**Background**

Users of detectors, ion optics and electrostatic chucks must bring one high-voltage conductor through a vacuum wall inside an earthed shield. They need a weldable MHV coaxial feedthrough: a cable plug couples on the air side, and a wire is attached to a pin in the vacuum. We expect to sell 2,000 a year.

**Goals**

- Carry 5 kV DC and 3 A continuously.
- Leak under 1e-10 mbar l/s of helium with 1 bar across it; serve chambers down to 1e-10 mbar.
- Withstand -150 to 450 °C with the plug off.
- Keep at least 8 mm of insulator surface between live and earthed metal on both sides.
- Cost about 45 dollars to make.

**Constraints**

- Weld end 12.57 ± 0.05 mm across, for a hole of 12.62 to 12.70 mm in a stainless wall. The seal must survive the user's welding.
- At most 38 mm from weld rim to jack mouth.
- Vacuum pin 2.4 mm across, standing 8.9 mm beyond the rim, for push-on connectors.
- MHV jack to MIL-STD-348. Barrel 9.60 to 9.70 mm outside; bore 8.10 to 8.15 mm, 8.4 mm deep, then 7.3 mm for the plug's insulator. Two opposed studs 1.91 to 2.06 mm across, spanning 10.97 to 11.07 mm, centres 4.2 mm from the mouth. Insulating nose 4.65 mm across, 3.4 mm below the mouth. Female contact 2.1 mm outside, 3.5 mm below the mouth, for a 1.32 to 1.37 mm pin.
- The coupling holds 450 N and the centre contact 27 N. The contact grips the smallest pin with at least 0.56 N.
- No trapped volumes, plastics, zinc, cadmium or lead in the vacuum.

We are a vacuum component maker with sheet-metal work, milling, turning, grinding, spark erosion, several kinds of welding, vacuum and hydrogen furnaces, and leak testing. Suppliers offer castings, forgings, pressings, springs, glass seals, technical ceramics, mouldings and plating.

---

**What the bake does to a seal**

The pressure load is small. One bar over a 9.5 mm circle is 0.1 × 71 = 7 N. Temperature is the hard case. The chamber wall is stainless, so the welded shell should be stainless too, and it grows about 17 ppm/K. Most insulators that bear 450 °C grow far less.

A glass seal is the cheap route, but borosilicate sealing glasses reach their strain point at about the bake temperature. I choose alumina, at 7.5 ppm/K, with brazed joints. Brazing it straight into the shell fails on strain: cooling by 800 K gives 9.5e-6 × 800 = 0.76% of mismatch, several times the yield strain of soft stainless. A stiff shell would pass that on to the ceramic.

So a thin Kovar transition sleeve goes between them. Kovar grows about 5.5 ppm/K, near enough to alumina. The sleeve's wall is 0.35 mm. One end has a 2.5 mm land on the ceramic; a cone opens to a 9.45 mm lip, which is brazed over 2 mm in a 9.5 mm seat in the shell. Between room temperature and full bake the seat opens 11.5e-6 × 430 × 9.5 = 0.047 mm more than a free lip would. The lip is thin enough to follow, and 2.3 mm of it stands free before the seat.

A Kovar cap closes the ceramic's vacuum end and carries the pin. Its skirt is also 0.35 mm thick.

**Length, weld heat and surface path**

I count from the weld rim. The seat starts at 19.5 mm, so welding heat must travel that far along a 0.735 mm wall before it meets the shell's braze. The sleeve also houses the bare ceramic between the live cap and the earthed transition sleeve. That path is a little over 10 mm, including the way over a collar. A shell 4 mm shorter, with the same cap, transition sleeve and jack, would bring it below 8 mm. Using the whole 38 mm would add steel for a longer path than the brief asks. The mouth comes at 33.8 mm.

The cap is 7.4 mm across and flares to 8 mm. In the 11.1 mm bore this leaves 1.85 mm of vacuum, and 1.55 mm at the flare.

On the air side a 10.4 mm ceramic nose shrouds the contact, with about 11 mm of surface from the contact's tip to the shoulder at the nose's root. Thin air gaps are the trap here. The 2.4 mm pin runs in a 3 mm ceramic bore. At switch-on, with a permittivity of about 9 for alumina, the 0.3 mm of air would take some 70% of the voltage: 3.6 kV, or 12 kV/mm, where so thin a gap breaks down at about 6. I therefore metallise the bore and join it to the cap, so pin and bore share one potential. The metallising stops 1 mm short of the nose's end. A separate earthed band covers the ceramic from collar to nose shoulder and does the same inside the transition sleeve.

**Studs on a thin barrel**

The standard leaves a barrel wall of 0.78 mm. Separate studs pressed into it would have only that depth to resist tipping, and could disturb the bore that takes the plug's contact. I make sleeve, barrel and studs in one piece. The lathe leaves a ring at the studs' 11.02 mm span; the mill takes the ring away except for two studs. It runs into a round groove 0.4 mm deep, so no remnant stands above the barrel. The groove leaves 0.38 mm of wall.

Each stud takes 225 N midway between the barrel's face and its own end, 0.735 mm above the groove's floor. Bending is 225 × 0.735 / 0.728 = 227 MPa for a 1.95 mm stud. The furnace leaves the shell soft. Soft 304L yields at about 200 MPa, 316LN at about 280, so the shell is 316LN.

**A contact that must stay springy**

The plug pin spreads two fingers in a slit tube. Beryllium copper would lose its temper at 450 °C. Cold-drawn nickel alloy 625 keeps it, at about 700 MPa of yield, provided that it never sees the brazing furnace.

The tube is 2.1 mm outside and 1.45 mm inside, with a 1.2 mm land at the mouth. One 0.8 mm slit, 8 mm deep, makes both fingers. The pin touches the slit's edges and moves each finger 0.085 to 0.12 mm. With a second moment of 0.0174 mm⁴ and a 7.5 mm lever, stiffness is 3 × 207,000 × 0.0174 / 422 = 26 N/mm. That gives about 2 to 3 N per finger, and about 430 MPa on the largest pin. The pin wedges between the slit's edges, which raises the contact force by about a third. With a friction of 0.2, the smallest pin is held with about 1.2 N.

The contact is laser-welded on a spigot at the end of a 304 pin. The ceramic's bore narrows to 2.55 mm toward the nose. It centres the pin within 0.075 mm and stops the fingers from being bent far open.

The pin is fixed only at the cap, so conductor and ceramic can differ by about 0.1 mm in length at full bake. I weld it there instead of brazing it. That keeps the conductor out of the furnace, and leaves no filler to be pulled when the stainless pin shrinks away from the Kovar.

**Making 2,000 a year at the price**

Shell, transition sleeve, cap and contact are turned from bar. A drawn cap would still need its ledge and thin end cut, so I turn the whole cap, which comes off the lathe in one chucking. The transition sleeve has both lands cut in one chucking, so they run true. The pin is ground rod, turned only at its ends.

The ceramic is pressed isostatically, turned green, fired and then ground outside. Its edges and roots get 0.2 mm chamfers and radii. The ceramic joints have 0.05 mm of radial room; metallising and nickel leave about 0.02 mm for the filler.

Kovar pieces are annealed and nickel-plated so that silver-copper wets them. The filler preforms are bought, as are the metallising, the nickel and the gold on the contact's fingers.

**One furnace run, then the conductor**

The shell stands jack down. The transition sleeve drops in, led to its seat by a funnel that also holds a ring of filler. The ceramic's collar rests on the sleeve, and the cap's ledge rests on the ceramic. Foil washers lie under collar and ledge. One vacuum run at about 820 °C makes all three joints.

The contact is welded to the pin and its fingers plated. This conductor passes through the jack, dome first. A gauge plug sets the contact's centre and depth while the pin is welded to the cap from the vacuum side. Then come cleaning, gauging, leak and high-voltage tests.

**Check against the brief**

- 5 kV: to be tested. I estimate that discharge in the open well starts a little above 6 kV, which is a modest margin. Voltage must stay off during pump-down and coupling.
- 3 A: met. The fingers carry 3 / 1.27 = 2.4 A/mm². Pin and contact have about 13 milliohms and give off 0.12 W. Even if all of it had to leave along 20 mm of pin, the contact's root would run only 0.12 × 20 / (0.015 × 4.5) = 36 K above the cap. Its fingertips would be about 25 K hotter still, and its metals bear 450 °C.
- Leak rate and service at 1e-10 mbar: to be tested on every piece.
- -150 to 450 °C: to be tested by cycling, because Kovar is usually proved free of transformation only down to about -80 °C. The lip's filler and the pin's weld both yield slightly in each full cycle. At the weld the free mismatch over the whole range is 11.5e-6 × 600 = 0.7%. How many cycles both joints last in fatigue has to be worked out before release.
- Surface path of 8 mm: met, just over 10 mm in vacuum and about 11 mm in air.
- Weld end: met, 12.57 mm. Survival of the user's weld: to be tested.
- Length: met, 33.8 mm.
- Vacuum pin: met, 2.4 mm across and 8.9 mm out.
- Jack sizes: met at nominal size. The barrel, at 9.68 mm, has only 0.02 mm to its upper limit, so every jack is gauged.
- 450 N on the coupling: to be tested. The stud figure is below yield, but I expect a speck of yielding at the root, and the 0.38 mm wall is the thinnest link. Its bending under the studs isn't worked out yet; that must be done before release, and the groove made shallower if the wall gives.
- 27 N on the contact: to be tested, because the weld between contact and pin has to be proved by pulling. The rest of the path has ample strength: the 1.25 mm neck sees 27 / 1.23 = 22 MPa, the cap weld 27 / 4.5 = 6 MPa, and the cap's end bends at no more than about 27 / 0.6² = 75 MPa.
- Grip of 0.56 N: met by calculation, 1.2 N. A land drilled 0.05 mm over still gives about 0.8 N.
- Trapped volumes and banned materials: met. The ring gap outside the ceramic opens to the pump; the ceramic's bore and the room inside the transition sleeve open to air.
- Cost: not costed, so the 45 dollars aren't shown; machine times and suppliers' prices have to be added up first. The one-piece shell, the turned cup, the rod pin and the single furnace run serve it.

A leaking feedthrough can't be repaired; it has to be bored out. I accept that for a seal without elastomer.

design.py (build123d, millimetres) builds the pieces and their assembly, and ends with product, the parts list, where each made piece names the folder of its shop programs. Its other words: joins: how the copies of a body hold; order: each copy with the way it comes from, and how far; stands: false if it is held, hung or bolted down; mounted: what a wall, door or bench holds; part_of: the larger machine; yearly: how many are made in a year; spec: the ratings, loads, sizes and flows of such a product.

FILE: design.py
"""Weldable MHV coaxial vacuum feedthrough, 5 kV DC, 3 A."""
from build123d import *


# Round pieces are built along z; stations (_AT) count from the weld rim toward the jack.
BRAZE_PLAY = 0.1  # on diameter, filled by metallising and silver-copper
BREAK = 0.1

# Shell
SHELL_L = 33.8
SLEEVE_D, SLEEVE_BORE, SLEEVE_L = 12.57, 11.1, 22.7
SEAT_D, SEAT_AT, SEAT_L = 9.5, 19.5, 2  # takes the transition sleeve
FUNNEL_L = 1.4  # leads the transition sleeve into its seat, then holds a ring of filler
FLOOR_AT = SEAT_AT + SEAT_L
GROOVE_W = 2.1
GROOVE_DEPTH = 0.4  # leaves enough wall to carry the studs
BARREL_CHAMFER = 0.2

# MHV jack, at the customary sizes of MIL-STD-348
BARREL_D = 9.68
JACK_BORE, JACK_DEPTH, JACK_LEAD = 8.12, 8.4, 0.35  # for the plug's outer contact
WELL_D = 7.3  # for the plug's insulator
NOSE_D, NOSE_L, NOSE_RECESS = 4.65, 10.4, 3.4
SOCKET_D, SOCKET_RECESS = 2.1, 3.5
STUD_D, STUD_AT = 1.95, SHELL_L - 4.2
STUD_SPAN = 11.02  # one turned diameter, which crowns the studs' ends

# Cap
CAP_D, CAP_L, CAP_CHAMFER = 7.4, 2.7, 0.25
FLARE_D, FLARE_AT = 8, 2.3
CAP_END, CAP_HOLE = 0.6, 2.42  # a close hole in a thin end, which is welded right through
LEDGE_BORE, LEDGE_AT = 5.5, 1  # keeps the ceramic and its filler away from the pin's weld
LAND_BORE = 6.7  # takes the ceramic, in cap and transition sleeve
FLARE_BORE = LAND_BORE + FLARE_D - CAP_D

# Insulator
TUBE_D, TUBE_BORE = LAND_BORE - BRAZE_PLAY, 3
COLLAR_D, COLLAR_AT, COLLAR_L = 8.2, 10.5, 2
GUIDE_BORE, GUIDE_AT, GUIDE_LEAD = 2.55, 17.5, 1  # centres the pin's end and stops the fingers
CERAMIC_EDGE = 0.2  # chamfers and root radii
NOSE_END = SHELL_L - NOSE_RECESS
NOSE_AT = NOSE_END - NOSE_L
# Metallised zones, from and to: the ceramic alone bears the voltage, and the thin air gaps beside it none
CAP_BAND = (LEDGE_AT, FLARE_AT)  # runs on over the end face into the bore
LIVE_BORE = (LEDGE_AT, NOSE_END - 1)  # at the pin's potential, through the cap
EARTH_BAND = (COLLAR_AT + COLLAR_L, NOSE_AT)  # brazed in the transition sleeve

# Transition sleeve
TRANSITION_AT = COLLAR_AT + COLLAR_L
TRANSITION_L = FLOOR_AT - TRANSITION_AT
TRANSITION_WALL, LAND_L, CONE_L = 0.35, 2.5, 2.2
LAND_LEAD = 0.15  # clears the root of the ceramic's collar
LIP_D = SEAT_D - 0.05  # the stainless seat opens further in the furnace
LAND_D, LIP_BORE = LAND_BORE + 2 * TRANSITION_WALL, LIP_D - 2 * TRANSITION_WALL

# Socket contact: a plug pin of 1.32 to 1.37 spreads each finger 0.08 to 0.12, with 2 to 3 N; nothing else moves
SOCKET_L, SOCKET_BORE, SOCKET_LEAD = 9.5, 1.45, 0.25
FINGER_L, SLIT_W = 8, 0.8
CONTACT_BORE, CONTACT_L = 1.2, 0.7  # under the plug pin's size, so that the fingers press on it
SOCKET_AT = SHELL_L - SOCKET_RECESS - SOCKET_L

# Centre pin, for 0.094 in push-on connectors
PIN_D, PIN_OUT = 2.4, 8.9
SPIGOT_D, SPIGOT_L = SOCKET_BORE - 0.03, 1.5
NECK_D, NECK_L = 1.25, 0.5  # relief, so that the socket seats on the shoulder

AXIS_Z = SLEEVE_D / 2


def half_section(*corners):
    """Outline of a round piece from (diameter, z) corners."""
    return [(d / 2, z) for d, z in corners]


def make_shell():
    """Weld sleeve, jack barrel and both bayonet studs in one piece."""
    step_at = SHELL_L - JACK_DEPTH
    with BuildPart() as studs:
        with BuildSketch(Plane.XY.offset(STUD_AT)):
            Circle(STUD_SPAN / 2)
            Circle(JACK_BORE / 2 + BREAK, mode=Mode.SUBTRACT)
        extrude(amount=STUD_D, both=True)
        with BuildSketch(Plane.YZ * Pos(0, STUD_AT)):
            Circle(STUD_D / 2)
        extrude(amount=STUD_SPAN, both=True, mode=Mode.INTERSECT)
    with BuildPart() as shell:
        with BuildSketch(Plane.XZ):
            Polygon(*half_section(
                (SLEEVE_BORE, 0), (SLEEVE_D, 0), (SLEEVE_D, SLEEVE_L), (BARREL_D, SLEEVE_L),
                (BARREL_D, SHELL_L), (JACK_BORE, SHELL_L), (JACK_BORE, step_at), (WELL_D, step_at),
                (WELL_D, FLOOR_AT), (SEAT_D, FLOOR_AT), (SEAT_D, SEAT_AT), (SLEEVE_BORE, SEAT_AT - FUNNEL_L)), align=None)
        revolve(axis=Axis.Z)
        chamfer(shell.faces().sort_by(Axis.Z)[-1].outer_wire().edges(), BARREL_CHAMFER)
        chamfer(shell.faces().sort_by(Axis.Z)[-1].inner_wires()[0].edges(), JACK_LEAD)
        # Round groove in which the studs stand
        with BuildSketch(Plane.XZ):
            with BuildLine():
                arc = ThreePointArc(*half_section(
                    (BARREL_D, STUD_AT - GROOVE_W / 2), (BARREL_D - 2 * GROOVE_DEPTH, STUD_AT),
                    (BARREL_D, STUD_AT + GROOVE_W / 2)))
                Line(arc @ 1, arc @ 0)
            make_face()
        revolve(axis=Axis.Z, mode=Mode.SUBTRACT)
        # The studs stand in the groove, rooted below the barrel's face
        add(studs)
    return shell.part


def make_transition_sleeve():
    """A thin tube that gives between the ceramic and the stainless shell; its lip follows the shell when hot or cold."""
    with BuildPart() as sleeve:
        with BuildSketch(Plane.XZ):
            Polygon(*half_section(
                (LAND_BORE, 0), (LAND_D, 0), (LAND_D, LAND_L), (LIP_D, LAND_L + CONE_L), (LIP_D, TRANSITION_L),
                (LIP_BORE, TRANSITION_L), (LIP_BORE, LAND_L + CONE_L), (LAND_BORE, LAND_L)), align=None)
        revolve(axis=Axis.Z)
        chamfer(sleeve.faces().sort_by(Axis.Z)[0].inner_wires()[0].edges(), LAND_LEAD)
        chamfer(sleeve.faces().sort_by(Axis.Z)[-1].outer_wire().edges(), BREAK)
    return sleeve.part


def make_insulator():
    """An alumina tube; its collar rests on the transition sleeve, its nose shrouds the socket."""
    with BuildPart() as insulator:
        with BuildSketch(Plane.XZ) as section:
            Polygon(*half_section(
                (TUBE_BORE, LEDGE_AT), (TUBE_D, LEDGE_AT), (TUBE_D, COLLAR_AT), (COLLAR_D, COLLAR_AT),
                (COLLAR_D, TRANSITION_AT), (TUBE_D, TRANSITION_AT), (TUBE_D, NOSE_AT),
                (NOSE_D, NOSE_AT), (NOSE_D, NOSE_END), (GUIDE_BORE, NOSE_END), (GUIDE_BORE, GUIDE_AT),
                (TUBE_BORE, GUIDE_AT - GUIDE_LEAD)), align=None)
            guide, bore, nose, tube, collar = (row.sort_by(Axis.Y) for row in section.vertices().group_by(Axis.X))
            chamfer([guide[-1], bore[0], nose[-1], tube[0], tube[-1], *collar], CERAMIC_EDGE)
            fillet([section.vertices().sort_by_distance(root)[0] for root in (nose[0], *tube[1:3])], CERAMIC_EDGE)
        revolve(axis=Axis.Z)
    return insulator.part


def make_cap():
    """A thin cup that seals the pin to the ceramic's end; its flare leads it over the ceramic."""
    with BuildPart() as cap:
        with BuildSketch(Plane.XZ):
            Polygon(*half_section(
                (0, 0), (CAP_D, 0), (CAP_D, FLARE_AT), (FLARE_D, CAP_L), (FLARE_BORE, CAP_L),
                (LAND_BORE, FLARE_AT), (LAND_BORE, LEDGE_AT), (LEDGE_BORE, LEDGE_AT), (LEDGE_BORE, CAP_END),
                (0, CAP_END)), align=None)
        revolve(axis=Axis.Z)
        chamfer(cap.faces().sort_by(Axis.Z)[0].edges(), CAP_CHAMFER)
        Hole(CAP_HOLE / 2)
    return cap.part


def make_centre_pin():
    with BuildPart() as pin:
        with BuildSketch(Plane.XZ):
            with BuildLine():
                side = Polyline(*half_section(
                    (PIN_D, PIN_D / 2 - PIN_OUT), (PIN_D, SOCKET_AT), (NECK_D, SOCKET_AT), (NECK_D, SOCKET_AT + NECK_L),
                    (SPIGOT_D, SOCKET_AT + NECK_L), (SPIGOT_D, SOCKET_AT + SPIGOT_L), (0, SOCKET_AT + SPIGOT_L), (0, -PIN_OUT)))
                TangentArc(side @ 1, side @ 0, tangent=(1, 0))
            make_face()
        revolve(axis=Axis.Z)
        chamfer(pin.faces().sort_by(Axis.Z)[-1].edges(), BREAK)
    return pin.part


def make_socket():
    """A slit tube: two spring fingers, which the plug's pin spreads at their tips."""
    land_at = SOCKET_L - CONTACT_L
    with BuildPart() as socket:
        with BuildSketch(Plane.XZ):
            Polygon(*half_section(
                (SOCKET_BORE, 0), (SOCKET_D, 0), (SOCKET_D, SOCKET_L), (CONTACT_BORE, SOCKET_L),
                (CONTACT_BORE, land_at), (SOCKET_BORE, land_at - BREAK)), align=None)
        revolve(axis=Axis.Z)
        chamfer(socket.faces().sort_by(Axis.Z)[-1].inner_wires()[0].edges(), SOCKET_LEAD)
        with BuildSketch(Plane.XY.offset(SOCKET_L)):
            Rectangle(SLIT_W, PIN_D)
        extrude(amount=-FINGER_L, mode=Mode.SUBTRACT)
    return socket.part


def station(x):
    """A place on the feedthrough's axis."""
    return Location((x, 0, AXIS_Z), (0, 90, 0))


if __name__ == "__main__":
    assembly = Compound(children=[
        station(0) * make_shell(),  # Shell-1
        station(TRANSITION_AT) * make_transition_sleeve(),  # Transition sleeve-1
        station(0) * make_insulator(),  # Insulator-1
        station(0) * make_cap(),  # Cap-1
        station(0) * make_centre_pin(),  # Centre pin-1
        station(SOCKET_AT) * make_socket(),  # Socket contact-1
    ])

product = {
    "name": "MHV coaxial vacuum feedthrough",
    "yearly": 2000,
    "pieces": {
        # 316LN: soft from the furnace, studs and barrel still bear the coupling's pull
        "Shell": {"folder": "shell", "material": "stainless steel 316LN", "finish": "stainless steel"},
        "Transition sleeve": {"folder": "transition_sleeve", "material": "nickel alloy Kovar", "finish": "nickel"},
        "Insulator": {"folder": "insulator", "material": "ceramic Al2O3", "finish": "white ceramic"},
        "Cap": {"folder": "cap", "material": "nickel alloy Kovar", "finish": "nickel"},
        "Centre pin": {"folder": "centre_pin", "material": "stainless steel 304", "finish": "stainless steel"},
        "Socket contact": {"folder": "socket", "material": "nickel alloy 625", "finish": "gold"},
    },
    "joins": [
        # The vacuum seal, brazed in one run; its three silver-copper preforms melt and aren't drawn
        ["Transition sleeve-1", "Shell-1", "braze"],
        ["Insulator-1", "Transition sleeve-1", "braze"],
        ["Cap-1", "Insulator-1", "braze"],
        # Pulsed laser welds without filler; the cap's is made from the vacuum side
        ["Socket contact-1", "Centre pin-1", "weld"],
        ["Centre pin-1", "Cap-1", "weld"],
    ],
    "order": [
        # Washed free of maskant and plating salts, stacked and brazed jack down, each piece resting on the one before
        {"group": "seal", "steps": [
            {"put": ["Shell-1"]},
            {"put": ["Transition sleeve-1"], "from": [-1, 0, 0], "travel": 24},
            {"put": ["Insulator-1"], "from": [-1, 0, 0], "travel": 33},
            {"put": ["Cap-1"], "from": [-1, 0, 0], "travel": 6}]},
        {"put": ["@seal"]},
        # The conductor stays out of the furnace and keeps its gold and temper;
        # a gauge plug in the jack centres the socket and sets its depth while the pin is welded to the cap
        {"group": "conductor", "steps": [
            {"put": ["Centre pin-1"]},
            {"put": ["Socket contact-1"], "from": [1, 0, 0], "travel": 6}]},
        {"put": ["@conductor"], "from": [1, 0, 0], "travel": 45},
    ],
    "stands": False,
    "mounted": ["Shell-1"],
    "part_of": "vacuum chamber",
    "spec": {
        "size": [SHELL_L + PIN_OUT, SLEEVE_D, SLEEVE_D], "grams": 13,
        # The weld end is the trade's 0.495 in, for a hole of 12.62 to 12.70
        "mates": [["Shell-1", f"weld end {SLEEVE_D}", [0, 0, AXIS_Z], [-1, 0, 0]],
                  ["Shell-1", "MHV jack", [SHELL_L, 0, AXIS_Z], [1, 0, 0]]],
        "vacuum": ["Shell-1", "Transition sleeve-1", "Insulator-1", "Cap-1", "Centre pin-1"],
        # 1 bar is the atmosphere on the seal, and nothing flows; volts are DC; 450 C holds with the plug off
        "mbar": 1e-10, "bar": 1, "bake_c": 450, "range_c": [-150, 450], "volts": 5000, "amps": 3,
        # The coupling holds 450 N on the two studs, the centre contact 27 N
        "loads": [*({"on": "Shell-1", "newtons": 225, "way": [1, 0, 0],
                     "at": [STUD_AT - STUD_D / 2, 0, AXIS_Z + side * (BARREL_D + STUD_SPAN) / 4]} for side in (1, -1)),
                  {"on": "Socket contact-1", "newtons": 27, "way": [-1, 0, 0]}],
    },
}
